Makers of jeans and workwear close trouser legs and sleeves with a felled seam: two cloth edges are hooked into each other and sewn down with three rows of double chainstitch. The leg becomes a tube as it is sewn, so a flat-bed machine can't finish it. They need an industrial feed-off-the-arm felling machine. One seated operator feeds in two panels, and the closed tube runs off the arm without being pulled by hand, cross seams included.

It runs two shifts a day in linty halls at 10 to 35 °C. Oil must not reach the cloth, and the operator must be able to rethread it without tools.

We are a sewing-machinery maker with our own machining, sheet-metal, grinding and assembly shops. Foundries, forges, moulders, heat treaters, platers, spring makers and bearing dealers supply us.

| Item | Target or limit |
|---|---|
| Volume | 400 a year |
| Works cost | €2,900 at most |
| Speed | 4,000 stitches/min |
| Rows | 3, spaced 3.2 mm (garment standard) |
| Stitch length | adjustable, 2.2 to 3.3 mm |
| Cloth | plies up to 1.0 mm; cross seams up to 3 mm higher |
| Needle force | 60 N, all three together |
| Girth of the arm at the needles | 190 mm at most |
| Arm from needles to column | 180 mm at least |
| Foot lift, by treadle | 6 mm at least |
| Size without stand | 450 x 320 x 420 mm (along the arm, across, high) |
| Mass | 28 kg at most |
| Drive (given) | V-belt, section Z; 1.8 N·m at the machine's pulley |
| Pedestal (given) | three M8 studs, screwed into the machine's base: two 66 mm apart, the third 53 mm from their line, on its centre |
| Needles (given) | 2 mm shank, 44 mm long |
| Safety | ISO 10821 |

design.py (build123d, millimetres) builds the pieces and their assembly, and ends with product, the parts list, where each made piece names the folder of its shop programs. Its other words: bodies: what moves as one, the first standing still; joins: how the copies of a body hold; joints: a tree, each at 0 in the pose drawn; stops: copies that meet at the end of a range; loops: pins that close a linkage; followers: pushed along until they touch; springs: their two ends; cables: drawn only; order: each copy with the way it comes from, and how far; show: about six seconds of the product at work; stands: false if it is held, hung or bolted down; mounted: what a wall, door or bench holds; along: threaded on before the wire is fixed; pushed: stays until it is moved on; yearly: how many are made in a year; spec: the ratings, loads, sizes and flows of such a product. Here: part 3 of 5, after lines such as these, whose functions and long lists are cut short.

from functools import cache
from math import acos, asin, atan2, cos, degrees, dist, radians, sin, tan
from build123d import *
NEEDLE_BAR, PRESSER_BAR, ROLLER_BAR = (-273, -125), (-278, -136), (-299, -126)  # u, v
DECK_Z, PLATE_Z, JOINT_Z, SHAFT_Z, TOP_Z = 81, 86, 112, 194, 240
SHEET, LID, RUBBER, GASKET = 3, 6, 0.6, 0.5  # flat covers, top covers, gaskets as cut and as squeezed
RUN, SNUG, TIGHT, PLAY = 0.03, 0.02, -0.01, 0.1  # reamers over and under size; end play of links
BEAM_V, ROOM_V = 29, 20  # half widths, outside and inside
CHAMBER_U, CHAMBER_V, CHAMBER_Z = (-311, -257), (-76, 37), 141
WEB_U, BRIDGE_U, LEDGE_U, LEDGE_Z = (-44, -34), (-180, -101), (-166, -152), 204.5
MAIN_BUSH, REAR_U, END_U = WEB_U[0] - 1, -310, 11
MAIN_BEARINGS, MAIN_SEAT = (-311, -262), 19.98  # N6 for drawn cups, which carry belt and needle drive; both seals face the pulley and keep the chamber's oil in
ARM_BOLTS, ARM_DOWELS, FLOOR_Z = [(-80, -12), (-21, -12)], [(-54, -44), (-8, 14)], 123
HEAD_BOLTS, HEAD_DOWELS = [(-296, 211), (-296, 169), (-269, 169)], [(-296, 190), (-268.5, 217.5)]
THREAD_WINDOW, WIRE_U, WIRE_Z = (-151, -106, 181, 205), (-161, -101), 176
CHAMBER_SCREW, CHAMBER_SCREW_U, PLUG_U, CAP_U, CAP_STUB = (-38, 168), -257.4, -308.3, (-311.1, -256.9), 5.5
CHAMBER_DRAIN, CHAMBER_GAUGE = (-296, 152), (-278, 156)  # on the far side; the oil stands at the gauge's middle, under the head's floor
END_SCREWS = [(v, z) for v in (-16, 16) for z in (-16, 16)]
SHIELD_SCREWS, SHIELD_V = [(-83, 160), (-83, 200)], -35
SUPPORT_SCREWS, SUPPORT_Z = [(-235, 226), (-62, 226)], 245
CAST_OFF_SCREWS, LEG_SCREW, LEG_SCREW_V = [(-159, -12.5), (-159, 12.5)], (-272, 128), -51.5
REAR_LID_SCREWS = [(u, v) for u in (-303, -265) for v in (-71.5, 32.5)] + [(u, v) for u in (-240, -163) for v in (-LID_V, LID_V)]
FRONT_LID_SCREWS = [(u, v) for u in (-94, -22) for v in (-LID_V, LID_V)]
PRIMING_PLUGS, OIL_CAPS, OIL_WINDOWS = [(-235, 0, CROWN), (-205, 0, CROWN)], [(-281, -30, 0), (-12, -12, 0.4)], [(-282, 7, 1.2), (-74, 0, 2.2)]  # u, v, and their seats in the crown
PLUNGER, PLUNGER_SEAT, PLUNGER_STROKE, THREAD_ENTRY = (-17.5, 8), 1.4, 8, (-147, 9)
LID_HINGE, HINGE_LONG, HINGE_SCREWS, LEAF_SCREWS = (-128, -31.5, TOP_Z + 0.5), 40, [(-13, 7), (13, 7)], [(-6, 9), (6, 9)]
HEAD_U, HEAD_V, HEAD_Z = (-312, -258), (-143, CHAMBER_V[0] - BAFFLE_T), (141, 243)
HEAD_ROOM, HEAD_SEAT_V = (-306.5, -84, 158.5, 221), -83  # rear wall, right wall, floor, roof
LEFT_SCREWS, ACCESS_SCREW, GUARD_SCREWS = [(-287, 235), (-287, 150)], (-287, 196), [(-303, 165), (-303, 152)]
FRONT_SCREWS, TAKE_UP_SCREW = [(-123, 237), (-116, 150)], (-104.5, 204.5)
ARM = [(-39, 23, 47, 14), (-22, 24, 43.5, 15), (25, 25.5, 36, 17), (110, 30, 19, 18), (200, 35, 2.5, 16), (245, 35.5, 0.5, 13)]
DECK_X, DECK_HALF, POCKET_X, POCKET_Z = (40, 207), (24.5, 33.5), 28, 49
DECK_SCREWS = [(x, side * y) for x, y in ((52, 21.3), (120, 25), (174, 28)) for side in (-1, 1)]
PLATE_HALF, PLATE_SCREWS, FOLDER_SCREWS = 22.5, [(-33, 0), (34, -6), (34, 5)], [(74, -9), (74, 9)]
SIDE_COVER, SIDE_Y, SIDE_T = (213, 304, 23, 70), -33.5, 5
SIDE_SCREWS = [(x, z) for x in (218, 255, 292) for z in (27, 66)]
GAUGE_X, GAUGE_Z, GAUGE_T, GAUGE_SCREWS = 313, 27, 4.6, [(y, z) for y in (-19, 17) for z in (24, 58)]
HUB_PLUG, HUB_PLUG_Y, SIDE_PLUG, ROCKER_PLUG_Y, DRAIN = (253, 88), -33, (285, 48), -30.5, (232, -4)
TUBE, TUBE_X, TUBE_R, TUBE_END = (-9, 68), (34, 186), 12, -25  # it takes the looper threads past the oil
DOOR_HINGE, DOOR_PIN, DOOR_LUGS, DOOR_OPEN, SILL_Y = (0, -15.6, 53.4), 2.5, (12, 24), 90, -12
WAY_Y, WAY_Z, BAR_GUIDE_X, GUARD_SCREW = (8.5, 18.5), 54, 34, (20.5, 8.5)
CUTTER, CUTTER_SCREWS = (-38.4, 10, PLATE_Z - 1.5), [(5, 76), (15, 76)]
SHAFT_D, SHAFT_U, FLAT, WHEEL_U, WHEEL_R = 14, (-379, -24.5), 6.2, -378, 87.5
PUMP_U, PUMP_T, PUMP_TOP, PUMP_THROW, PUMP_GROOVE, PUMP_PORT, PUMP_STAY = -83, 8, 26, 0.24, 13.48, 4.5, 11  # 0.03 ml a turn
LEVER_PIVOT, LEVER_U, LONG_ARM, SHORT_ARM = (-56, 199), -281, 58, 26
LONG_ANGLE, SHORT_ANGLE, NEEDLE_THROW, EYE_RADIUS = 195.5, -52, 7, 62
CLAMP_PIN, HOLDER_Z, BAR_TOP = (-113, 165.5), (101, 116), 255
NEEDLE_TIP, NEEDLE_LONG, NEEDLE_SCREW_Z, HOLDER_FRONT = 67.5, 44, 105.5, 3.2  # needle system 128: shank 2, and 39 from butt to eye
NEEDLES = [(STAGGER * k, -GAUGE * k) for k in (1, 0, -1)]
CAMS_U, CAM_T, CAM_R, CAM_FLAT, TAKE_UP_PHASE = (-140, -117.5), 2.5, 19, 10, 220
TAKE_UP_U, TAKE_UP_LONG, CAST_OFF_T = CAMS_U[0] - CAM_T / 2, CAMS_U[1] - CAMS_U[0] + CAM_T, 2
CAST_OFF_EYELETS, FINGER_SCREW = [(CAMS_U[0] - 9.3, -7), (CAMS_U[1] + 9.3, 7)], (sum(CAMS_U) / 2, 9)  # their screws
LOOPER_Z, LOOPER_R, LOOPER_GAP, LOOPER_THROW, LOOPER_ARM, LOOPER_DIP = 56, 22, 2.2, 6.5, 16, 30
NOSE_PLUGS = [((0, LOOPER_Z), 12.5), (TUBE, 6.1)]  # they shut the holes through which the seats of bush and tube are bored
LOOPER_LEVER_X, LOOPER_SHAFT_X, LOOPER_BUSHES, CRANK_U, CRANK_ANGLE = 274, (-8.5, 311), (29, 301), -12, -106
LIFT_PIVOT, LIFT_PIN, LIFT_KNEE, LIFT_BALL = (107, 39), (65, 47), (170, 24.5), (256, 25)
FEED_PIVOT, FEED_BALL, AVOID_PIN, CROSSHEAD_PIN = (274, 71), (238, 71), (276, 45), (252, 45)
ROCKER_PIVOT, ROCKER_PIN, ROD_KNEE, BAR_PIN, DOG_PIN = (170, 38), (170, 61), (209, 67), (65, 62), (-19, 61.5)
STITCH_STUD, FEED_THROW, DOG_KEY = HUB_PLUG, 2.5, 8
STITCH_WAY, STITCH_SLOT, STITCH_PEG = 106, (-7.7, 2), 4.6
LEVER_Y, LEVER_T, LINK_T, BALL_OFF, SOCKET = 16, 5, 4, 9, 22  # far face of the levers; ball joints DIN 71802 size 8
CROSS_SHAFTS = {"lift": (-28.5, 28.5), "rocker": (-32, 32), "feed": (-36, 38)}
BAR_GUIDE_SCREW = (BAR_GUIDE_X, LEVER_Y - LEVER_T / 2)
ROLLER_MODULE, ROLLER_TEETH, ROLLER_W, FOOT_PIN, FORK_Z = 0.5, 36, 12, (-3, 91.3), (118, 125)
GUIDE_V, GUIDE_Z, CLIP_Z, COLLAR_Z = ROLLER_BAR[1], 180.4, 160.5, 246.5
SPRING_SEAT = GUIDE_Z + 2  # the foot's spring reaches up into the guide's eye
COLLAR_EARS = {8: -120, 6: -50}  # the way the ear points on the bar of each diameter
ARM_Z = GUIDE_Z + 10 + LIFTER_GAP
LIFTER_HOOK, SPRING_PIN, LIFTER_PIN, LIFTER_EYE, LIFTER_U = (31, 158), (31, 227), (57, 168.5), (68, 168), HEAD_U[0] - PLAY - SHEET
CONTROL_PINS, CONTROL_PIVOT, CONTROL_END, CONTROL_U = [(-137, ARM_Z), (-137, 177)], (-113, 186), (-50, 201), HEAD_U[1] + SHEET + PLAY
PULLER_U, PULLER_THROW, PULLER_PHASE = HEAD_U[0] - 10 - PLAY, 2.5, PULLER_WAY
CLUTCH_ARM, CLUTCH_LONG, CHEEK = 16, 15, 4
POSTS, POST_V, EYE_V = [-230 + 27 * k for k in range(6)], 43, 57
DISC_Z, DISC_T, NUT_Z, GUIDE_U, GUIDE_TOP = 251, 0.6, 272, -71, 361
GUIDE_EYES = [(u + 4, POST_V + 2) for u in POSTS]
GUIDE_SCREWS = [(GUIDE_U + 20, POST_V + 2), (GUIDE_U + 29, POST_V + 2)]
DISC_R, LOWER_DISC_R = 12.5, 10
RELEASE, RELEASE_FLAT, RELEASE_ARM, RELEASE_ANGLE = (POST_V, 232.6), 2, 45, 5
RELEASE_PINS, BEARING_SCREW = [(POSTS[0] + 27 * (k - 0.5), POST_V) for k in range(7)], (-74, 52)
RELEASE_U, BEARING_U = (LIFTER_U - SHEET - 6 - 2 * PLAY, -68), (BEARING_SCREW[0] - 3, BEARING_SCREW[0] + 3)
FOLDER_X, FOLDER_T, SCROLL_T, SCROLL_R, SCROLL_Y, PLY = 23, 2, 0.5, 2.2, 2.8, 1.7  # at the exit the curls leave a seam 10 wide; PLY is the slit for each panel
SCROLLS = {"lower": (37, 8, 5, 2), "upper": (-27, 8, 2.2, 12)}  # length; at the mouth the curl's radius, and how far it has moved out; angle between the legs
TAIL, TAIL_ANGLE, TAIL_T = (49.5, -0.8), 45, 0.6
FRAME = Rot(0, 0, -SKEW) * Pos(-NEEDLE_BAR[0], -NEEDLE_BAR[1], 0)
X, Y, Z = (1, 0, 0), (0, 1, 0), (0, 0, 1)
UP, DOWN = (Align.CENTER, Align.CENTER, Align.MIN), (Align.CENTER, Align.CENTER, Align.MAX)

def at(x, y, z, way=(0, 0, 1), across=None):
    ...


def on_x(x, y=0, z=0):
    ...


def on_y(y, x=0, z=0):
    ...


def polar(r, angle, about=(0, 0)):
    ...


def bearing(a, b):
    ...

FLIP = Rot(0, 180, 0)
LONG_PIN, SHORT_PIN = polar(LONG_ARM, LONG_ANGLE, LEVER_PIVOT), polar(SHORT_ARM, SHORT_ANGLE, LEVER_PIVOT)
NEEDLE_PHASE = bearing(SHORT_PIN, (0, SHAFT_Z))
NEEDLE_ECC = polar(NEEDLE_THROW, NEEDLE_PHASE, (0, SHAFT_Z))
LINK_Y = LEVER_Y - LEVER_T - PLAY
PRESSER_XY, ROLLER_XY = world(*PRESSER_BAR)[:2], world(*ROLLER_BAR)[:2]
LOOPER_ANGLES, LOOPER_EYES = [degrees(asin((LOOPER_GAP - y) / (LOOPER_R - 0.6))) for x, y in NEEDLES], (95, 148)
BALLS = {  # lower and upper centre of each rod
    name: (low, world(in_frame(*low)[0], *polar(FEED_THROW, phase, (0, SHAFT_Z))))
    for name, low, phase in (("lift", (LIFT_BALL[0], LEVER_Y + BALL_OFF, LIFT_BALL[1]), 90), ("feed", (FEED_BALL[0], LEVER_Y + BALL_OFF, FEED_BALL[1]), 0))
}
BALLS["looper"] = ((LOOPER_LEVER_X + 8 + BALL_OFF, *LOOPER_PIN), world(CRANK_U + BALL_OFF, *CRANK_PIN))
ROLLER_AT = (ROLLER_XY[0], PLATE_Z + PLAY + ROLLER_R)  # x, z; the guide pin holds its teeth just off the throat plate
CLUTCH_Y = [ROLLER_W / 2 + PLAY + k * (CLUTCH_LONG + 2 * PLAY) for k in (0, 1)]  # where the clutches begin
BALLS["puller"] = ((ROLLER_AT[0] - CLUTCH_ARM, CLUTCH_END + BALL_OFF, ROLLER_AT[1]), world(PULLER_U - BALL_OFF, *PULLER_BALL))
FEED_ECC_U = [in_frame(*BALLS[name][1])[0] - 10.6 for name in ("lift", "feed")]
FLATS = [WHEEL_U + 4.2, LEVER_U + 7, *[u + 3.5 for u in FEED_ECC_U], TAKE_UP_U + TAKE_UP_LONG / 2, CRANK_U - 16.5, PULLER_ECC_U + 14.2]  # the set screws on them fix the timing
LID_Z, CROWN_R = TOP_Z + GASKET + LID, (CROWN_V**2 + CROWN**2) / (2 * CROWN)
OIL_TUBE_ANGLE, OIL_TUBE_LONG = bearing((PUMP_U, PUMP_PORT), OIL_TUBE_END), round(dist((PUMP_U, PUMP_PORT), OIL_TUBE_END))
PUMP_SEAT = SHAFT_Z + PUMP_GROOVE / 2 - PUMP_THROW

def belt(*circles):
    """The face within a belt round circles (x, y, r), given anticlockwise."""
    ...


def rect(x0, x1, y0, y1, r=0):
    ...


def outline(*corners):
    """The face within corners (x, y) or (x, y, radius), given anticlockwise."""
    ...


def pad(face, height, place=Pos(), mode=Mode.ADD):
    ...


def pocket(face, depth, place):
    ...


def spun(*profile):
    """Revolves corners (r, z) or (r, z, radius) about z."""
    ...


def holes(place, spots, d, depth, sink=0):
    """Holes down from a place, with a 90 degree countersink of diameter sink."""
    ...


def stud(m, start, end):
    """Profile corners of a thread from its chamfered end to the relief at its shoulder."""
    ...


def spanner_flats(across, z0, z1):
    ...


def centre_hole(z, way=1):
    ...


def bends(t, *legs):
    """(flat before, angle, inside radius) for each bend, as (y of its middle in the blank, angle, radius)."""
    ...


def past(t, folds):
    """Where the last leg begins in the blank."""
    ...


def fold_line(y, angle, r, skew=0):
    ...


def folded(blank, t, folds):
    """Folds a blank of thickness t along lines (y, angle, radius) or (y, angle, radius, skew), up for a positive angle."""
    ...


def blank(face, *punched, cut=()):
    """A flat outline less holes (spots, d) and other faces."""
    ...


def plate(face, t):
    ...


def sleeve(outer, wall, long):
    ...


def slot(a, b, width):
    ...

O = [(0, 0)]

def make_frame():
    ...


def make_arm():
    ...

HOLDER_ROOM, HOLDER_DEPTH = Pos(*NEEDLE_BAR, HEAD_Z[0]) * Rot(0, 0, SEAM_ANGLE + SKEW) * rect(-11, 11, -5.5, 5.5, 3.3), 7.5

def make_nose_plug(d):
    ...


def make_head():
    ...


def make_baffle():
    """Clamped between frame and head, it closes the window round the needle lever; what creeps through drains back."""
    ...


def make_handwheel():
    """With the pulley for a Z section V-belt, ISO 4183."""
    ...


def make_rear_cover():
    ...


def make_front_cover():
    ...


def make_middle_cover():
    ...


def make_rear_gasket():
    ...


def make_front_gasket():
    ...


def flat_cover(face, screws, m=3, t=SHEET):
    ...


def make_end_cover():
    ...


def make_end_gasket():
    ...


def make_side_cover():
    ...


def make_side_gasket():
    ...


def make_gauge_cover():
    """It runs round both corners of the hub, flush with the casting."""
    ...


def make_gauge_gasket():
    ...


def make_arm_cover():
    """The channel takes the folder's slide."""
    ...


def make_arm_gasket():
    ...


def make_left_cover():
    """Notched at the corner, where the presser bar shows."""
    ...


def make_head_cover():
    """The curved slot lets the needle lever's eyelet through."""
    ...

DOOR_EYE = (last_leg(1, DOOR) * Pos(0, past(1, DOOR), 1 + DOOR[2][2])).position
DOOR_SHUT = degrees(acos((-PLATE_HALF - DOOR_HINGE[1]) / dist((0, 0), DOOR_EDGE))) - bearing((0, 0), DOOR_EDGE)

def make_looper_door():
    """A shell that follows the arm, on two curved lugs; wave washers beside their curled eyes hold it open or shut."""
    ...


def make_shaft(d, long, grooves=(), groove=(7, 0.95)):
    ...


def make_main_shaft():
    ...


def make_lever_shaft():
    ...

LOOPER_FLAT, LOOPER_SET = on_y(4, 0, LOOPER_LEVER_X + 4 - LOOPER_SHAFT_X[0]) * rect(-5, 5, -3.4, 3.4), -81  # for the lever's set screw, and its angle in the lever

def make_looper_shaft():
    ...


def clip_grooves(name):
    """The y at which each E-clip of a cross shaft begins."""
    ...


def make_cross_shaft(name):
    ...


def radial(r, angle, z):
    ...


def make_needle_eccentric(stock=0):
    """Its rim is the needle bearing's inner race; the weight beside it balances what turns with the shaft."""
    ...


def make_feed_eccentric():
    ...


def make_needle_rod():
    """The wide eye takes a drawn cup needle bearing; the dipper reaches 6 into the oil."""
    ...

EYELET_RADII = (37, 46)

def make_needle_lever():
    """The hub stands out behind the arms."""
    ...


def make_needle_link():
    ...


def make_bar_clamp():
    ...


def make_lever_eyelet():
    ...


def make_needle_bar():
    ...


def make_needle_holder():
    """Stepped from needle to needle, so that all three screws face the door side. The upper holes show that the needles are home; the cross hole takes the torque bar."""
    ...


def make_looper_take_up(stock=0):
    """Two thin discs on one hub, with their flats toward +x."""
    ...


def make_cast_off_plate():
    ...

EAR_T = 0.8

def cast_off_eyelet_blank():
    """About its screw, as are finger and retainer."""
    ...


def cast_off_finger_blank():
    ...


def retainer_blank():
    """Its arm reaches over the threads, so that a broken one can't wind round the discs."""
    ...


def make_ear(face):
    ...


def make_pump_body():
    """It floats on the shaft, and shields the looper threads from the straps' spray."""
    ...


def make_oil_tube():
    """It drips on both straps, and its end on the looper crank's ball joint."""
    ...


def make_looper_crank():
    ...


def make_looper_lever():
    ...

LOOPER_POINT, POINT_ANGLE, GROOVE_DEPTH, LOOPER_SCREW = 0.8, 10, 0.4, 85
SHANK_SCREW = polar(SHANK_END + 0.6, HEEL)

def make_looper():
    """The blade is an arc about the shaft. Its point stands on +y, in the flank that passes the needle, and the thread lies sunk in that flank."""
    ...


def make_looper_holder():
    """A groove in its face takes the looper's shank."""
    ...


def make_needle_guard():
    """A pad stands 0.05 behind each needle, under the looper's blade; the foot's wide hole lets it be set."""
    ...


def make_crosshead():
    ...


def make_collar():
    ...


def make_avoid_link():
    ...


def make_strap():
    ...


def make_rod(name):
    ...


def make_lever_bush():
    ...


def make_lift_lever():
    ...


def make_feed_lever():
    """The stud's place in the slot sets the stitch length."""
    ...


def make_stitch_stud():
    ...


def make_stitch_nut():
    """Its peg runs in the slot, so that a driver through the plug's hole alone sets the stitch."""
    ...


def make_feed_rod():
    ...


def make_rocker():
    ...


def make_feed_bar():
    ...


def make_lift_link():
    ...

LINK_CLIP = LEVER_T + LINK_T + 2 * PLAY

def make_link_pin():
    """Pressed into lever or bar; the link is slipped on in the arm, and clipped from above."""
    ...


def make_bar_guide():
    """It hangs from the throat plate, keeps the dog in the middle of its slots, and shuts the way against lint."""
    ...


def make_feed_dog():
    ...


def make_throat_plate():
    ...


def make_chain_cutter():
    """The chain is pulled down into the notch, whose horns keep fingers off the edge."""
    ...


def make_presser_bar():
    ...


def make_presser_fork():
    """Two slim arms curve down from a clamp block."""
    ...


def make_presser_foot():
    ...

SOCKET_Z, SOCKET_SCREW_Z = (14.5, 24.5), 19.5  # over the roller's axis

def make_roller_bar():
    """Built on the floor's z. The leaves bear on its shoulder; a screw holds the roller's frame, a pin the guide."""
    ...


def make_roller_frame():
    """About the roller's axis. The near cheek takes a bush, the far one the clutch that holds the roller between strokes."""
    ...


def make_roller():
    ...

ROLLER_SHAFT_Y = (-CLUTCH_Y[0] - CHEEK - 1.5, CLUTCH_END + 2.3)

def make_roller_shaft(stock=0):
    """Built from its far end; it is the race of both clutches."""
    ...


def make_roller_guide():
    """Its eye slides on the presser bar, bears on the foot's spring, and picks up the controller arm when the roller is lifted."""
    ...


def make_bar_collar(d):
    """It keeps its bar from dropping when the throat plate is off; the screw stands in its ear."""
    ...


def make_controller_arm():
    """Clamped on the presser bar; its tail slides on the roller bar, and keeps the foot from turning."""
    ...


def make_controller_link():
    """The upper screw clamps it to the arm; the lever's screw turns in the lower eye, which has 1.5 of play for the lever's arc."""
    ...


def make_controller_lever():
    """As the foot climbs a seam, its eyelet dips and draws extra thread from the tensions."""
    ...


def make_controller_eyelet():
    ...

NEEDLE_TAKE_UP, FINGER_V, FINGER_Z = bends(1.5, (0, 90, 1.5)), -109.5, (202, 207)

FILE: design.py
def needle_take_up_blank():
    """x runs along z, and y against v from where the finger is bent out; the curved slot sets the finger's height."""
    (v, z), (low, top) = TAKE_UP_SCREW, FINGER_Z
    face = outline((197, -0.2, 1), (207, -17, 2), (217, -6, 3), (211, -0.2, 1), (top, -0.2), (top, 19, 2), (low, 19, 2), (low, -0.2))
    with BuildSketch() as s:
        add(face)
        SlotArc(Edge.make_three_point_arc((z, FINGER_V - v), (z + 3, FINGER_V - v - 0.7), (z + 5.5, FINGER_V - v - 2.5)), 3.4, mode=Mode.SUBTRACT)
    return s.sketch

def make_needle_take_up():
    """The threads draw over its finger as the lever's eyelet ends its stroke."""
    return folded(needle_take_up_blank(), 1.5, NEEDLE_TAKE_UP)


SHIELD = [*bends(2, (9, 42, 3)), (82, -47, 3, 34)]  # out over the column's flare, then down along the arm

def shield_blank():
    """About the lower screw, with y running down."""
    knee = [tuple((fold_line(*SHIELD[1]) * Pos(x, y)).position)[:2] for x, y in ((4.5, -4), (4.5, 3), (-31, 3), (-31, -6))]
    face = outline((-7, -48, 5), (21, -48, 5), (21, 4, 2), (45, 4, 3), (45, 14), (14, 64, 40), *knee[:2], (4, 96, 12), (-3, 110, 3), (-11, 107, 3), (-9, 91, 3), (-25, 85, 10), *knee[2:],
                   (4, 14), (4, 7.5, 1), (-7, 7.5, 4))
    return blank(face, ([(0, 0), (0, SHIELD_SCREWS[0][1] - SHIELD_SCREWS[1][1])], 5.5))


def make_thread_shield():
    return folded(shield_blank(), 2, SHIELD)


def make_thread_tube():
    long = TUBE_X[1] - TUBE_X[0]
    with BuildPart() as p:
        with BuildLine() as path:
            FilletPolyline((0, 0, 0), (long, 0, 0), (long, TUBE_END - TUBE[0], 0), radius=TUBE_R)
        with BuildSketch(Plane.YZ):
            Circle(3)
            Circle(2.2, mode=Mode.SUBTRACT)
        sweep(path=path.line)
    return p.part


def make_tube_ferrule():
    """It goes through the arm's wall and over the tube's end."""
    return sleeve(8, 0.95, 11)


def make_tube_mouth():
    """A funnel on the tube's end in the looper pocket."""
    with BuildPart() as p:
        spun((2.2, -6), (3.025, -6), (3.025, 0), (4.5, 0), (9.5, 5), (9.5, 6), (8.2, 6), (2.2, 0))
    return p.part


WIRE_LEG, WIRE_R = 8, 2.5


def make_guide_wire():
    long = WIRE_U[1] - WIRE_U[0]
    with BuildPart() as p:
        with BuildLine() as path:
            FilletPolyline((0, 0, 0), (0, -WIRE_LEG, 0), (long, -WIRE_LEG, 0), (long, 0, 0), radius=WIRE_R)
        with BuildSketch(Plane.XZ):
            Circle(1)
        sweep(path=path.line)
    return p.part


SUPPORT = bends(4, (SUPPORT_Z - 8 - SUPPORT_SCREWS[0][1], 90, 4))


def support_blank():
    """x runs against u."""
    return blank(rect(36, 252, -7, past(4, SUPPORT) + 20, 3), ([(-u, 0) for u, z in SUPPORT_SCREWS], 5.5))


def make_tension_support():
    top = at(0, SUPPORT_Z - SUPPORT_SCREWS[0][1], -BEAM_V, (0, 1, 0), (-1, 0, 0))
    with BuildPart() as p:
        add(folded(support_blank(), 4, SUPPORT))
        holes(top, [(u, POST_V) for u in POSTS], 5, 4)
        holes(top, GUIDE_SCREWS, 4, 4)
        holes(top, RELEASE_PINS, 5 + RUN, 4)
        holes(top, [BEARING_SCREW], 4.5, 4)
    return p.part


POST_TOP = NUT_Z + 7.5 - DISC_Z


def make_tension_post():
    top, collar = POST_TOP, SUPPORT_Z + 1 - DISC_Z
    with BuildPart() as p:
        spun((0, collar - 6), *stud(5, collar - 6, collar)[:2], (2.5, collar), (5.5, collar), (5.5, 0), (2.5, 0), *stud(5, top, 0)[1::-1], (0, top))
        spanner_flats(9, collar, 0)
        holes(radial(3, 90, 0.9), O, 1.5, 6)
    return p.part


def disc_face(r, lift=0):
    """The disc's underside, raised by lift along its normal."""
    return [(0, lift), (8 - 0.22 * lift, lift, 4 - lift), (r, (r - 8) * tan(radians(25)) + 1.1 * lift)]


def make_tension_disc(r):
    with BuildPart() as p:
        spun(*disc_face(r), *disc_face(r, DISC_T)[::-1])
        holes(Pos(0, 0, 1), O, 5.3, 1)
    return p.part


def make_tension_nut():
    with BuildPart() as p:
        spun((2.5, -3), (4.2, -3), (4.2, 0), (6.5, 0), (6.5, 3.2), (5.5, 3.2), (5.5, 4.7), (7, 4.7), (7, 8), (2.5, 8))
    return p.part


TENSION_EYELET = bends(1, (EYE_V - POST_V + 7.5, 90, 1.5), (39, 90, 1.5))  # its top stands back, so that nut, spring and discs lift off


def tension_eyelet_blank():
    y, end = past(1, TENSION_EYELET[:1]), past(1, TENSION_EYELET)
    side = [(6, -6, 5), (6, y + 18), (4.5, y + 34), (4.5, end + 12, 4)]
    return blank(outline(*side, *[(-x, *rest) for x, *rest in side[::-1]]), (O, 5.3), ([(0, y + 14.5)], 5), ([(0, end + 7.5)], 4.1))


def make_tension_eyelet():
    return folded(tension_eyelet_blank(), 1, TENSION_EYELET)


THREAD_GUIDE = bends(4, (0, 90, 4), (GUIDE_TOP - SUPPORT_Z - 8 - 12, -90, 8))
GUIDE_ARM, GUIDE_FOOT = GUIDE_U - 8, GUIDE_U + 8  # u at which the flats of top arm and foot begin


def thread_guide_blank():
    """y runs against u."""
    end = past(4, THREAD_GUIDE) + GUIDE_ARM
    face = rect(-5.5, 5.5, GUIDE_FOOT - GUIDE_SCREWS[1][0] - 5, end - GUIDE_EYES[0][0] + 7, 4)
    return blank(face, ([(0, GUIDE_FOOT - u) for u, v in GUIDE_SCREWS], 4.5), ([(0, end - u) for u, v in GUIDE_EYES], 4.1))


def make_thread_guide():
    return folded(thread_guide_blank(), 4, THREAD_GUIDE)


# Folder: each scroll takes a panel from its own side and curls the edge back, and the two cones close in until the edges hook.
# The upper one hangs on an arched spring that runs between the two edges at the mouth, and gives way to a cross seam
FOLDER_Z = DECK_Z + GASKET + SHEET + FOLDER_T
SCROLL_EDGES = {  # a scroll seen through its legs; and what is cut from the shorter leg, seen along the seam
    "lower": (outline((0, -20), (37, -20), (37, 8, 10), (27, 30, 10), (0, 10, 2)), [(1.5, 7), (20, -8.5), (20, 40), (1.5, 40)]),
    "upper": (outline((-27, -20), (0, -20), (0, 6, 1), (-27, 9, 4)), [(-1, 4), (1.5, 4), (1.5, 40), (-1, 40)]),
}


def trough(name, wall=0, over=0):
    """The room within a scroll's outside less a wall, run on by a share of its length; it is open toward +z, with the flat leg on y = 0."""
    long, mouth, shift, flare = SCROLLS[name]
    with BuildPart() as p:
        for k in (-over, 1 + over):
            r = SCROLL_R + SCROLL_T + (mouth - SCROLL_R) * k
            with BuildSketch(Plane.YZ.offset(long * k)):
                add(belt((r, -shift * k, r - wall), (*polar(50, 90 - flare / 2, (r, -shift * k)), r - wall + 50 * sin(radians(flare / 2)))))
        loft()
    return p.part


def make_scroll(name):
    face, lip = SCROLL_EDGES[name]
    with BuildPart() as p:
        add(trough(name, over=0.1))
        add(trough(name, SCROLL_T, 0.2), mode=Mode.SUBTRACT)
        pad(face, 50, on_y(40), Mode.INTERSECT)
        pad(outline(*lip), 100, on_x(-50), Mode.SUBTRACT)
    return p.part


SCROLL_SPRING = bends(TAIL_T, (0, 90, 2.4), (1.6, -180, 13), (1.6 + 2 * SCROLL_T + PLY, -90, 2.4))


def scroll_spring_blank():
    return rect(-3, 3, -3, past(TAIL_T, SCROLL_SPRING) + 5, 0.5)


def make_scroll_spring():
    return folded(scroll_spring_blank(), TAIL_T, SCROLL_SPRING)


def make_folder_base():
    return flat_cover(outline((41, -13, 1), (79, -13, 1), (79, 23, 4), (62, 23, 4), (56, 13, 4), (41, 13, 1)), FOLDER_SCREWS, t=FOLDER_T)


# Oil fittings and plunger
def make_plug(m):
    with BuildPart() as p:
        spun((0, -5), *stud(m, -5, 0), (m / 2 + 1.5, 0), (m / 2 + 1.5, 2.5), (0, 2.5))
        pocket(rect(-m, m, -0.8, 0.8), 1.5, Pos(0, 0, 2.5))
    return p.part


def make_shaft_cap():
    """Driven in until the shaft has 0.2 of end play; the flange stands clear of the cast wall."""
    with BuildPart() as p:
        spun((0, -CAP_STUB), (5.8, -CAP_STUB), (6.035, 0.6 - CAP_STUB), (6.035, 0), (12, 0), (12, 1.5), (0, 1.5))
    return p.part


def make_oil_cap():
    with BuildPart() as p:
        spun((0, -LID), *stud(10, -LID, 0), (8.5, 0), (8.5, 2), (6.5, 3.5), (6.5, 7), (8.5, 7), (8.5, 12, 1), (0, 12))
    return p.part


def make_oil_window():
    with BuildPart() as p:
        spun((0, -3), (8.6, -3), (8.98, -2.2), (8.98, 0), (11.5, 0), (11.5, 1), (6, 4.5, 8), (0, 4.5))
    return p.part


BUSH_FLOOR, STEM_END = -15, 2  # from the cover's top


def make_plunger_bush():
    with BuildPart() as p:
        spun((3.1, BUSH_FLOOR - 2), (6.8, BUSH_FLOOR - 2), (6.8, -LID), (7.025, 0.5 - LID), (7.025, PLUNGER_SEAT), (9, PLUNGER_SEAT), (9, 3.5), (7, 6.5), (5.05, 6.5), (5.05, BUSH_FLOOR), (3.1, BUSH_FLOOR))
    return p.part


def make_plunger():
    tip, clip = SHAFT_Z + 10 + PLUNGER_STROKE - LID_Z, BUSH_FLOOR - 2
    with BuildPart() as p:
        spun(*centre_hole(tip, -1)[::-1], (3, tip), (3, clip - 0.75), (2.5, clip - 0.75), (2.5, clip), (3, clip), (3, STEM_END), (5, STEM_END), (5, 20), (11, 20), (11, 24.5, 3), (4, 27, 12), (0, 27))
    return p.part


LIFTER_SPRING = [(LIFTER_HOOK[0], LIFTER_HOOK[1] + 7.8), (SPRING_PIN[0], SPRING_PIN[1] - 2.1)]  # between its hooks
SPRINGS = {  # outside, wire, fitted length
    "presser": (8.8, 1.2, SPRING_SEAT - CLIP_Z - 0.7), "plunger": (9.4, 0.7, STEM_END - BUSH_FLOOR),
    "pump": (2.8, 0.3, SHAFT_Z + PUMP_TOP - 4 - PUMP_SEAT - 8), "lifter": (6, 0.7, dist(*LIFTER_SPRING)),
    "needle": (10.6, 1, NUT_Z - DISC_Z - 2 * DISC_T), "looper": (10, 0.7, NUT_Z - DISC_Z - 2 * DISC_T)}


def make_spring(name):
    return sleeve(*SPRINGS[name])


# Standard parts
def countersunk(m, long):
    head, high = {1.6: (3, 0.7), 3: (5.6, 1.3), 4: (7.5, 1.75)}[m]
    with BuildPart() as p:
        spun((0, -long), (m / 2, -long), (m / 2, -high), (head / 2, 0), (0, 0))
        pocket(rect(-m, m, -m / 8, m / 8), m / 4, Pos())
    return p.part


def cheese(m, long, shoulder=0, head=None):
    """Slotted cheese head; with a shoulder, a pivot screw."""
    head, high = head or ({4: (8.5, 2.4), 5: (11, 2.7), 6: (13, 3.1)} if shoulder else {2: (3.8, 1.3), 3: (5.5, 2), 4: (7, 2.6), 5: (8.5, 3.3)})[m]
    neck = [(m / 2, -shoulder), *[({4: 2.75, 5: 3.5, 6: 4}[m], z) for z in (-shoulder, 0)]] if shoulder else [(m / 2, 0)]
    with BuildPart() as p:
        spun((0, -long - shoulder), (m / 2, -long - shoulder), *neck, (head / 2, 0), (head / 2, high), (0, high))
        pocket(rect(-head, head, -m / 8, m / 8), high / 2, Pos(0, 0, high))
    return p.part


def dog_point_screw():
    with BuildPart() as p:
        add(cheese(3, 2.5, head=(4.5, 1.8)))
        Cylinder(1, 6, align=DOWN)
    return p.part


def socket_countersunk():
    with BuildPart() as p:
        spun((0, -8), (2.5, -8), (2.5, -3.1), (5.6, 0), (0, 0))
        pocket(Face(Wire.make_polygon([polar(1.73, 60 * k) for k in range(6)])), 2.3, Pos())
    return p.part


def set_screw(m, long):
    with BuildPart() as p:
        spun((0, -long), (0.38 * m, -long), (m / 2, 0.12 * m - long), (m / 2, 0), (0, 0))
        pocket(Face(Wire.make_polygon([polar(0.29 * m, 60 * k) for k in range(6)])), 0.39 * long, Pos())
    return p.part


def socket_screw(m, long):
    head = {6: 10, 8: 13}[m]
    with BuildPart() as p:
        spun((0, -long), (m / 2, -long), (m / 2, 0), (head / 2, 0), (head / 2, m), (0, m))
        pocket(Face(Wire.make_polygon([polar(0.45 * m, 60 * k) for k in range(6)])), 0.55 * m, Pos(0, 0, m))
    return p.part


def nut(m, flats, high):
    return plate(blank(Face(Wire.make_polygon([polar(flats / 3**0.5, 60 * k) for k in range(6)])), (O, m)), high)


def e_clip(groove, outer, t):
    return plate(blank(Face(Wire.make_circle(outer / 2)), (O, groove), cut=[rect(0, outer, -0.42 * groove, 0.42 * groove)]), t)


def bush(d, outer, long):
    return sleeve(outer + 0.02, (outer + 0.02 - d - 0.04) / 2, long)


def ball_stud():
    """Its thread is cut off flush with the levers."""
    with BuildPart() as p:
        Sphere(4)
        spun((0, 0), (2, 0), (2, BALL_OFF), (2.5, BALL_OFF), (2.5, BALL_OFF + LEVER_T), (0, BALL_OFF + LEVER_T))
        pad(Face(Wire.make_polygon([polar(7 / 3**0.5, 60 * k) for k in range(6)])), -2.5, Pos(0, 0, BALL_OFF))
    return p.part


def ball_socket():
    """Open toward +z, with its shank along +x."""
    with BuildPart() as p:
        Sphere(6.4)
        pad(Face(Wire.make_circle(4)), SOCKET, on_x(0))
        pad(Face(Wire.make_circle(6)), 6, Pos(0, 0, 4.2), Mode.SUBTRACT)
        Sphere(4.03, mode=Mode.SUBTRACT)
        holes(Pos(0, 0, 7), O, 6.6, 7)
        holes(on_x(SOCKET), O, 5, 11)
    return p.part


def needle():
    """Groove and scarf are left undrawn."""
    with BuildPart() as p:
        spun((0, 0), (0.55, 3), (0.55, 27), (1, 30), (1, NEEDLE_LONG), (0, NEEDLE_LONG))
        pad(slot((0, 3.8), (0, 5), 0.45), 2, on_x(-1), Mode.SUBTRACT)
    return p.part


def hinge_leaf(moving):
    """Along x about the pin, with the leaf toward +y; shut, the two lie 1 apart."""
    with BuildPart() as p:
        pad(rect(-HINGE_LONG / 2, HINGE_LONG / 2, 2.2, 13), 1.5, Pos(0, 0, 0.5 if moving else -2))
        for x in (-8, 8) if moving else (-16, 0, 16):
            pad(Face(Wire.make_circle(2)), 7.9, on_x(x - 3.95))
            pad(rect(x - 3.95, x + 3.95, 0, 3), 1.5, Pos(0, 0, 0.5 if moving else -2))
        if moving:
            holes(on_x(20), O, 2.06, 40)
            holes(Pos(0, 0, 2), LEAF_SCREWS, 3, 1.5)
            holes(Pos(0, 0, 2), HINGE_SCREWS, 6, 1.5)
        else:
            pad(Face(Wire.make_circle(1)), 39.9, on_x(-19.95))
            holes(Pos(0, 0, -0.5), HINGE_SCREWS, 3.2, 1.5, 5.6)
    return p.part


def ceramic_eye():
    with BuildPart() as p:
        spun((1.2, -3), (2, -3), (2, 0), (3.2, 0), (3.2, 1.5, 0.8), (1.2, 1.5))
    return p.part


def dowel(d, long):
    return make_shaft(d, long)


# Where the pieces stand
U = (FRAME * Pos(1, 0, 0)).position - FRAME.position
STUDS = [("lift", 0, (0, -1, 0)), ("feed", 0, (0, -1, 0)), ("looper", 0, (-1, 0, 0)), ("looper", 1, -U), ("puller", 0, (0, -1, 0)), ("puller", 1, U)]  # rod, its end, the way the stud points


def on_u(u, v=0, z=SHAFT_Z, angle=0):
    return FRAME * on_x(u, v, z) * Rot(0, 0, angle)


def each(place, spots, piece):
    return [place * Pos(*spot) * piece for spot in spots]


def rod_way(name):
    low, high = BALLS[name]
    return (Vector(high) - Vector(low)).normalized()


def up_rod(name, far):
    return at(*(Vector(BALLS[name][0]) + rod_way(name) * far), rod_way(name))


def socket_at(centre, shank, stud_way):
    return at(*centre, Vector(stud_way) - shank * shank.dot(Vector(stud_way)), shank)


if __name__ == "__main__":
    lids, deck, side, gauge, end = FRAME * Pos(0, 0, LID_Z), Pos(0, 0, DECK_Z), on_y(SIDE_Y), on_x(GAUGE_X), on_u(END_U)
    gasket, outside = Pos(0, 0, GASKET), Pos(0, 0, GASKET + SHEET)
    left, front, on_cover = FRAME * on_y(HEAD_V[0]), FRAME * on_x(HEAD_U[1]), Pos(0, 0, SHEET)
    lid_hinge, door = FRAME * Pos(*LID_HINGE), Pos(*DOOR_HINGE) * Rot(DOOR_SHUT + DOOR_OPEN, 0, 0) * Pos(-DOOR_EYE)
    wheel, take_up, crank, needle_ecc = on_u(WHEEL_U) * FLIP, on_u(TAKE_UP_U, angle=TAKE_UP_PHASE), on_u(CRANK_U), on_u(LEVER_U - 13, angle=NEEDLE_PHASE)
    feed_eccs = [on_u(u, angle=phase) for u, phase in zip(FEED_ECC_U, (90, 0))]
    on_flat = lambda k, m, long: FRAME * Pos(FLATS[k], 0, SHAFT_Z + FLAT + long) * set_screw(m, long)
    link_u = LEVER_U + 6 + PLAY
    needle_lever, clamp, holder = on_u(LEVER_U, *LEVER_PIVOT), FRAME * Pos(*NEEDLE_BAR, CLAMP_PIN[1]), Pos(0, 0, HOLDER_Z[1])
    looper_lever = on_x(LOOPER_LEVER_X, 0, LOOPER_Z) * Rot(0, 0, 180 + LOOPER_DIP)
    loopers = [on_x(x - 0.4, 0, LOOPER_Z) * Rot(0, 0, angle) for (x, y), angle in zip(NEEDLES, LOOPER_ANGLES)]
    collars = [on_x(CROSSHEAD_PIN[0] + x, 0, LOOPER_Z) * Rot(0, 0, 180) for x in (-14.05, 6.05)]
    bar_collars = {d: FRAME * Pos(*bar, COLLAR_Z) * Rot(0, 0, COLLAR_EARS[d]) for d, bar in ((8, ROLLER_BAR), (6, PRESSER_BAR))}
    control_arm, on_roller, puller_link_u = FRAME * Pos(*PRESSER_BAR, ARM_Z), lambda y: on_y(y, *ROLLER_AT), PULLER_U - PLAY - LINK_T

    heads, link_pins = on_y(LINK_Y - LINK_T - PLAY), [on_y(LEVER_Y, *spot) for spot in (LIFT_PIN, BAR_PIN)]
    pump, release_arm = FRAME * Pos(PUMP_U, 0, SHAFT_Z + PUMP_TOP), on_u(RELEASE_U[0], *RELEASE, RELEASE_ANGLE)
    cast_off = FRAME * Pos(0, 0, LEDGE_Z + CAST_OFF_T)
    posts, support = [(u, POST_V) for u in POSTS], FRAME * Pos(0, 0, SUPPORT_Z)
    cross = {"lift": LIFT_PIVOT, "rocker": ROCKER_PIVOT, "feed": FEED_PIVOT}
    cross_shaft = lambda name: at(cross[name][0], CROSS_SHAFTS[name][0], cross[name][1], Y) * make_cross_shaft(name)
    clips = lambda name: [at(cross[name][0], y, cross[name][1], Y, (0, 0, -1)) * e_clip(7, 14, 0.9) for y in clip_grooves(name)]
    flat3, flat4, short3, cheese3, cheese4, pivot4, pivot5 = countersunk(3, 8), countersunk(4, 8), countersunk(3, 6), cheese(3, 8), cheese(4, 8), cheese(4, 6, 4.2), cheese(5, 7, 3.2)
    set3, set4, stud_, socket, disc, window, plug = set_screw(3, 3), set_screw(4, 4), ball_stud(), ball_socket(), make_tension_disc(DISC_R), make_oil_window(), make_plug(20)

    assembly = Compound(children=[
        FRAME * make_frame(),  # Frame-1
        Pos() * make_arm(),  # Arm-1
        FRAME * make_head(),  # Head-1
        FRAME * on_y(CHAMBER_V[0]) * make_baffle(),  # Baffle-1
        *each(FRAME * Pos(0, 0, FLOOR_Z), ARM_BOLTS, socket_screw(8, 20)),  # Arm bolt
        *each(FRAME * Pos(0, 0, JOINT_Z - 8), ARM_DOWELS, dowel(6, 16)),  # Arm dowel
        *each(FRAME * on_y(HEAD_SEAT_V), HEAD_BOLTS, socket_screw(6, 16)),  # Head bolt
        *each(FRAME * on_y(HEAD_V[1] + 6), HEAD_DOWELS, dowel(5, 12)),  # Head dowel
        *[on_u(u) * sleeve(20, 2.99, 14) for u in MAIN_BEARINGS],  # Main bearing
        on_u(MAIN_BUSH) * bush(SHAFT_D, 20, 12),  # Main bush-1
        *[on_x(x, 0, LOOPER_Z) * bush(8, 12, 12) for x in LOOPER_BUSHES],  # Looper bush
        *[FRAME * Pos(*bar, z) * bush(6, 10, 16) for bar, z in ((PRESSER_BAR, 141), (NEEDLE_BAR, 228.5), (PRESSER_BAR, 227))],  # Bar bush
        FRAME * Pos(*NEEDLE_BAR, HEAD_Z[0] + HOLDER_DEPTH) * bush(6, 10, 10),  # Short bar bush-1
        *[FRAME * Pos(*ROLLER_BAR, z) * bush(8, 12, 20) for z in (132, 223)],  # Roller bush

        FRAME * Pos(0, 0, TOP_Z) * make_rear_gasket(),  # Rear gasket-1
        FRAME * Pos(0, 0, TOP_Z) * make_front_gasket(),  # Front gasket-1
        lids * Pos(0, 0, -LID) * make_rear_cover(),  # Rear cover-1
        lids * Pos(0, 0, -LID) * make_front_cover(),  # Front cover-1
        FRAME * Pos(0, 0, TOP_Z) * make_middle_cover(),  # Middle cover-1
        *each(lids * Pos(0, 0, -2.5), REAR_LID_SCREWS + FRONT_LID_SCREWS, cheese3),  # Top screw
        *each(lids, PRIMING_PLUGS, flat4),  # Priming plug
        *each(lids, OIL_CAPS, make_oil_cap()),  # Oil cap
        *each(lids, OIL_WINDOWS, window),  # Oil window
        gauge * gasket * Pos(0, GAUGE_Z, GAUGE_T) * window,  # Oil window-3
        FRAME * at(CHAMBER_GAUGE[0], CHAMBER_V[1], CHAMBER_GAUGE[1], Y) * window,  # Oil window-4
        lid_hinge * hinge_leaf(False),  # Fixed leaf-1
        lid_hinge * hinge_leaf(True),  # Moving leaf-1
        *each(lid_hinge * Pos(0, 0, -0.5), HINGE_SCREWS, countersunk(3, 5)),  # Hinge screw
        *each(lid_hinge * Pos(0, 0, LID), LEAF_SCREWS, short3),  # Middle cover screw
        door * make_looper_door(),  # Looper door-1
        *[on_x(x, *DOOR_HINGE[1:]) * dowel(DOOR_PIN, 24) for x in (DOOR_LUGS[0], -DOOR_LUGS[0] - 24)],  # Door pin
        *[on_x(x, *DOOR_HINGE[1:]) * sleeve(6, 1.65, 0.5) for x in (POCKET_X - 0.5, -POCKET_X)],  # Door washer
        on_x(ARM[0][0] + 0.6, *NOSE_PLUGS[0][0]) * make_nose_plug(NOSE_PLUGS[0][1]),  # Nose plug-1
        on_x(ARM[0][0] + 0.6, *NOSE_PLUGS[1][0]) * make_nose_plug(NOSE_PLUGS[1][1]),  # Small nose plug-1
        end * make_end_gasket(),  # End gasket-1
        end * gasket * make_end_cover(),  # End cover-1
        *each(end * outside, END_SCREWS, flat3),  # End screw
        side * make_side_gasket(),  # Side gasket-1
        side * gasket * make_side_cover(),  # Side cover-1
        *each(side * gasket * Pos(0, 0, SIDE_T), SIDE_SCREWS, countersunk(3, 10)),  # Side screw
        gauge * make_gauge_gasket(),  # Gauge gasket-1
        gauge * gasket * make_gauge_cover(),  # Gauge cover-1
        *each(gauge * gasket * Pos(0, 0, GAUGE_T), GAUGE_SCREWS, countersunk(3, 10)),  # Gauge screw
        deck * make_arm_gasket(),  # Arm gasket-1
        deck * gasket * make_arm_cover(),  # Arm cover-1
        *each(deck * outside, DECK_SCREWS, flat3),  # Arm cover screw
        left * make_left_cover(),  # Left cover-1
        front * make_head_cover(),  # Head cover-1
        *each(left * on_cover, LEFT_SCREWS, flat4) + each(front * on_cover, FRONT_SCREWS, flat4),  # Head cover screw
        *[place * cheese(4, 4) for place in (left * on_cover * Pos(*ACCESS_SCREW), FRAME * on_y(LEG_SCREW_V, *LEG_SCREW))],  # Access screw
        *[place * plug for place in (on_y(HUB_PLUG_Y, *HUB_PLUG), side * gasket * Pos(*SIDE_PLUG, SIDE_T), on_u(PLUG_U, *SHORT_PIN) * FLIP)],  # Large plug
        *[place * socket_countersunk() for place in (on_u(CHAMBER_SCREW_U, *CHAMBER_SCREW), FRAME * at(CHAMBER_DRAIN[0], CHAMBER_V[1], CHAMBER_DRAIN[1], Y))],  # Chamber screw
        *[place * make_plug(10) for place in (on_y(ROCKER_PLUG_Y, *ROCKER_PIN), Pos(*DRAIN, 2.5) * FLIP)],  # Small plug
        *[place * make_shaft_cap() for place in (on_u(CAP_U[1], *LEVER_PIVOT), on_u(CAP_U[0], *LEVER_PIVOT) * FLIP)],  # Shaft cap

        on_u(SHAFT_U[0]) * make_main_shaft(),  # Main shaft-1
        wheel * make_handwheel(),  # Handwheel-1
        on_flat(0, 5, 8),  # Main set screw-1
        needle_ecc * make_needle_eccentric(),  # Needle eccentric-1
        on_flat(1, 5, 8),  # Main set screw-2
        *[place * make_feed_eccentric() for place in feed_eccs],  # Feed eccentric
        *[on_flat(k, 4, 6) for k in (2, 3)],  # Eccentric set screw
        take_up * make_looper_take_up(),  # Looper take-up-1
        on_flat(4, 4, 4),  # Set screw-1
        crank * make_looper_crank(),  # Looper crank-1
        on_flat(5, 5, 6),  # Short set screw-1
        FRAME * Pos(0, 0, LEDGE_Z) * make_cast_off_plate(),  # Cast-off plate-1
        *each(cast_off, CAST_OFF_SCREWS, cheese(3, 6)),  # Cast-off screw
        *[cast_off * Pos(*spot) * Rot(0, 0, angle) * make_ear(cast_off_eyelet_blank()) for spot, angle in zip(CAST_OFF_EYELETS, (-90, 90))],  # Cast-off eyelet
        cast_off * Pos(*FINGER_SCREW) * Rot(0, 0, -90) * make_ear(cast_off_finger_blank()),  # Cast-off finger-1
        cast_off * Pos(*FINGER_SCREW, EAR_T) * Rot(0, 0, 90) * make_ear(retainer_blank()),  # Retainer-1
        *each(cast_off * Pos(0, 0, EAR_T), [*CAST_OFF_EYELETS, (*FINGER_SCREW, EAR_T)], cheese(3, 4)),  # Cast-off eyelet screw
        on_u(PUMP_U - PUMP_T / 2) * make_pump_body(),  # Pump body-1
        FRAME * Pos(PUMP_U, 0, PUMP_SEAT) * dowel(3, 8),  # Pump plunger-1
        FRAME * Pos(PUMP_U, 0, PUMP_SEAT + 8) * make_spring("pump"),  # Pump spring-1
        pump * cheese(4, 4, head=(5.5, 2.4)),  # Pump plug-1
        FRAME * at(PUMP_U, BEAM_V, SHAFT_Z + PUMP_STAY, Y) * cheese(4, 16),  # Pump screw-1
        pump * Pos(0, PUMP_PORT, -4) * Rot(0, 0, OIL_TUBE_ANGLE) * make_oil_tube(),  # Oil tube-1

        on_u(CAP_U[0] + CAP_STUB + PLAY, *LEVER_PIVOT) * make_lever_shaft(),  # Lever shaft-1
        needle_lever * make_needle_lever(),  # Needle lever-1
        needle_lever * radial(9.3, 90, -2) * set4,  # Set screw-2
        on_u(LEVER_U - 6 - PLAY, *SHORT_PIN, NEEDLE_PHASE) * make_needle_rod(),  # Needle rod-1
        on_u(LEVER_U - 12 - PLAY, *NEEDLE_ECC) * sleeve(37, 3.48, 12),  # Needle bearing-1
        on_u(LEVER_U - 6 - 2 * PLAY, *SHORT_PIN) * FLIP * cheese(6, 9, 6.2),  # Needle rod screw-1
        needle_lever * Pos(0, 0, 6) * make_lever_eyelet(),  # Lever eyelet-1
        *each(needle_lever * Pos(0, 0, 8), [polar(r, LONG_ANGLE) for r in EYELET_RADII], cheese(3, 6)),  # Lever eyelet screw
        on_u(link_u, *LONG_PIN, bearing(LONG_PIN, CLAMP_PIN)) * make_needle_link(),  # Needle link-1
        *each(FRAME * on_x(link_u + LINK_T + PLAY), [LONG_PIN, CLAMP_PIN], pivot4),  # Pivot screw
        clamp * make_bar_clamp(),  # Bar clamp-1
        clamp * on_x(9) * set_screw(5, 6),  # Short set screw-2
        Pos(0, 0, HOLDER_Z[1]) * make_needle_bar(),  # Needle bar-1
        holder * make_needle_holder(),  # Needle holder-1
        *each(Pos(0, 0, NEEDLE_TIP), NEEDLES, needle()),  # Needle
        *[on_y(y - 4, x, NEEDLE_SCREW_Z) * cheese(2, 3) for x, y in NEEDLES],  # Needle screw

        *[at(*BALLS[name][1], U, -rod_way(name)) * make_strap() for name in ("lift", "feed")],  # Strap
        up_rod("lift", SOCKET - 9) * make_rod("lift"),  # Lift rod-1
        up_rod("feed", SOCKET - 9) * make_rod("feed"),  # Feed drive rod-1
        up_rod("looper", SOCKET - 9) * make_rod("looper"),  # Looper rod-1
        *[up_rod(name, dist(*BALLS[name]) - gap - 2.5) * nut(5, 8, 2.5) for name, gap in (("lift", 30), ("feed", 30), ("looper", SOCKET))],  # Lock nut
        *[up_rod(name, SOCKET) * nut(5, 8, 2.5) for name in ("lift", "feed", "looper")],  # Lock nut
        *[at(*BALLS[name][k], way) * stud_ for name, k, way in STUDS],  # Ball stud
        *[socket_at(BALLS[name][k], rod_way(name) * (1 - 2 * k), way) * socket for name, k, way in STUDS],  # Ball socket
        cross_shaft("lift"),  # Lift shaft-1
        cross_shaft("rocker"),  # Rocker shaft-1
        cross_shaft("feed"),  # Feed shaft-1
        *clips("lift") + clips("rocker") + clips("feed"),  # Lever clip
        on_y(LEVER_Y, *LIFT_PIVOT) * make_lift_lever(),  # Lift lever-1
        on_y(LINK_Y, *LIFT_PIN) * Rot(0, 0, bearing(LIFT_PIN, BAR_PIN)) * make_lift_link(),  # Lift link-1
        on_y(LEVER_Y, *FEED_PIVOT) * make_feed_lever(),  # Feed lever-1
        heads * Pos(*STITCH_STUD) * make_stitch_stud(),  # Stitch stud-1
        on_y(LEVER_Y + 3.5, *STITCH_STUD) * Rot(0, 0, STITCH_WAY) * make_stitch_nut(),  # Stitch nut-1
        on_y(LINK_Y, *ROCKER_PIN) * make_feed_rod(),  # Feed rod-1
        on_y(LEVER_Y + PLAY + 6, *ROCKER_PIVOT) * make_rocker(),  # Rocker-1
        *[on_y(y, *spot) * make_lever_bush() for y, spot in ((LEVER_Y, LIFT_PIVOT), (LEVER_Y, FEED_PIVOT), (LEVER_Y + PLAY + 5.5, ROCKER_PIVOT))],  # Lever bush
        heads * Pos(*ROCKER_PIN) * cheese(4, 6, 9.3),  # Rocker screw-1
        on_y(LEVER_Y, *ROCKER_PIN) * make_feed_bar(),  # Feed bar-1
        on_y(LEVER_Y, DOG_PIN[0], DOG_PIN[1] + DOG_KEY) * dowel(4, 8),  # Dog pin-1

        *[place * make_link_pin() for place in link_pins],  # Link pin
        *[place * Pos(0, 0, LINK_CLIP) * Rot(0, 0, 180) * e_clip(4, 9, 0.7) for place in link_pins],  # Link clip
        Pos() * make_bar_guide(),  # Bar guide-1
        heads * Pos(*AVOID_PIN) * pivot4,  # Pivot screw-3
        at(CROSSHEAD_PIN[0], LINK_Y + PLAY, CROSSHEAD_PIN[1], Y) * pivot4,  # Pivot screw-4
        Pos() * make_feed_dog(),  # Feed dog-1
        on_y(LEVER_Y - LEVER_T - 4, *DOG_PIN) * cheese4,  # Dog screw-1
        deck * make_throat_plate(),  # Throat plate-1
        Pos(*PLATE_SCREWS[0], PLATE_Z) * countersunk(3, 10),  # Plate end screw-1
        *each(Pos(0, 0, PLATE_Z - 1.5), [*PLATE_SCREWS[1:], BAR_GUIDE_SCREW], flat3),  # Plate screw
        Pos() * make_needle_guard(),  # Needle guard-1
        Pos(*GUARD_SCREW, POCKET_Z + 3) * cheese3,  # Needle guard screw-1
        Pos(*CUTTER) * Rot(0, 0, -90) * Pos(0, -2.5, 0) * make_chain_cutter(),  # Chain cutter-1
        *[at(CUTTER[0] - 1, *spot, (-1, 0, 0)) * cheese(3, 6) for spot in CUTTER_SCREWS],  # Cutter screw

        on_x(LOOPER_SHAFT_X[0], 0, LOOPER_Z) * Rot(0, 0, 90 + LOOPER_DIP + LOOPER_SET) * make_looper_shaft(),  # Looper shaft-1
        looper_lever * make_looper_lever(),  # Looper lever-1
        looper_lever * radial(7.4, LOOPER_SET, 4) * set4,  # Set screw-3
        *[place * make_collar() for place in collars],  # Collar
        *[place * radial(8, 0, 4) * set4 for place in collars],  # Set screw
        on_x(CROSSHEAD_PIN[0], 0, LOOPER_Z) * make_crosshead(),  # Crosshead-1
        on_y(LINK_Y, *CROSSHEAD_PIN) * make_avoid_link(),  # Avoid link-1
        *[place * make_looper() for place in loopers],  # Looper
        *[place * make_looper_holder() for place in loopers],  # Looper holder
        *[place * Pos(*SHANK_SCREW) * FLIP * countersunk(1.6, 4) for place in loopers],  # Looper screw
        *[place * radial(7, LOOPER_SCREW, 2.4) * set3 for place in loopers],  # Small set screw
        lids * Pos(*PLUNGER) * make_plunger_bush(),  # Plunger bush-1
        lids * Pos(*PLUNGER) * make_plunger(),  # Plunger-1
        lids * Pos(*PLUNGER, BUSH_FLOOR) * make_spring("plunger"),  # Plunger spring-1
        lids * Pos(*PLUNGER, BUSH_FLOOR - 2.7) * e_clip(5, 11, 0.7),  # Small clip-1

        Pos(*PRESSER_XY, FORK_Z[0]) * make_presser_bar(),  # Presser bar-1
        FRAME * Pos(*PRESSER_BAR, CLIP_Z) * Rot(0, 0, 90) * e_clip(5, 11, 0.7),  # Small clip-2
        Pos(*PRESSER_XY, CLIP_Z + 0.7) * make_spring("presser"),  # Presser spring-1
        Pos() * make_presser_fork(),  # Presser fork-1
        on_y(PRESSER_XY[1] - 5.5, PRESSER_XY[0], sum(FORK_Z) / 2) * set3,  # Small set screw-4
        Pos() * make_presser_foot(),  # Presser foot-1
        *[at(FOOT_PIN[0], 11.5 * way, FOOT_PIN[1], (0, way, 0)) * dog_point_screw() for way in (-1, 1)],  # Foot screw
        *[at(FOOT_PIN[0], 8.5 * way, FOOT_PIN[1], (0, way, 0)) * sleeve(5, 1.4, 0.5) for way in (-1, 1)],  # Wave washer
        bar_collars[6] * make_bar_collar(6),  # Stop collar-1
        bar_collars[8] * make_bar_collar(8),  # Roller collar-1
        *[place * radial(d / 2 + 8, 0, 2.5) * cheese3 for d, place in bar_collars.items()],  # Collar screw
        control_arm * make_controller_arm(),  # Controller arm-1
        *each(control_arm * on_y(-6), [(0, -3), (0, 3)], set3),  # Small set screw
        on_u(CONTROL_U + SHEET + PLAY, *CONTROL_PINS[0], bearing(*CONTROL_PINS)) * make_controller_link(),  # Controller link-1
        on_u(CONTROL_U, *CONTROL_PIVOT) * make_controller_lever(),  # Controller lever-1
        on_u(CONTROL_U + 2 * SHEET + PLAY, *CONTROL_PINS[0]) * cheese(5, 10, head=(10, 3)),  # Link screw-1
        on_u(CONTROL_U + 2 * (SHEET + PLAY), *CONTROL_PINS[1]) * pivot5,  # Large pivot screw-1
        on_u(CONTROL_U + SHEET + PLAY, *CONTROL_PIVOT) * pivot5,  # Large pivot screw-2
        *[on_u(u - 2.5, *spot, 30) * nut(5, 8, 2.5) for u, spot in ((CONTROL_U, CONTROL_PINS[1]), (HEAD_U[1], CONTROL_PIVOT))],  # Lock nut
        on_u(CONTROL_U + SHEET, *CONTROL_END) * make_controller_eyelet(),  # Controller eyelet-1
        on_u(CONTROL_U + SHEET + 1.5, *CONTROL_END) * cheese(3, 5),  # Short screw-1
        Pos(*ROLLER_XY) * make_roller_bar(),  # Roller bar-1
        FRAME * Pos(*ROLLER_BAR, GUIDE_Z - 4) * make_roller_guide(),  # Roller guide-1
        on_u(ROLLER_BAR[0] - 17, GUIDE_V, GUIDE_Z) * dowel(4, 24),  # Guide pin-1
        Pos(ROLLER_AT[0], 0, ROLLER_AT[1]) * make_roller_frame(),  # Roller frame-1
        on_x(ROLLER_AT[0] - 6.4, ROLLER_XY[1], ROLLER_AT[1] + SOCKET_SCREW_Z) * FLIP * cheese3,  # Roller frame screw-1
        on_roller(-CLUTCH_Y[0]) * bush(6, 10, CHEEK),  # Cheek bush-1
        *[on_roller(y + CLUTCH_LONG) * bush(6, 10, CLUTCH_LONG) for y in CLUTCH_Y],  # Roller clutch
        on_roller(ROLLER_SHAFT_Y[1]) * make_roller_shaft(),  # Roller shaft-1
        on_roller(ROLLER_W / 2) * make_roller(),  # Roller-1
        on_roller(0) * radial(6.5, 180, 0) * set4,  # Set screw-6
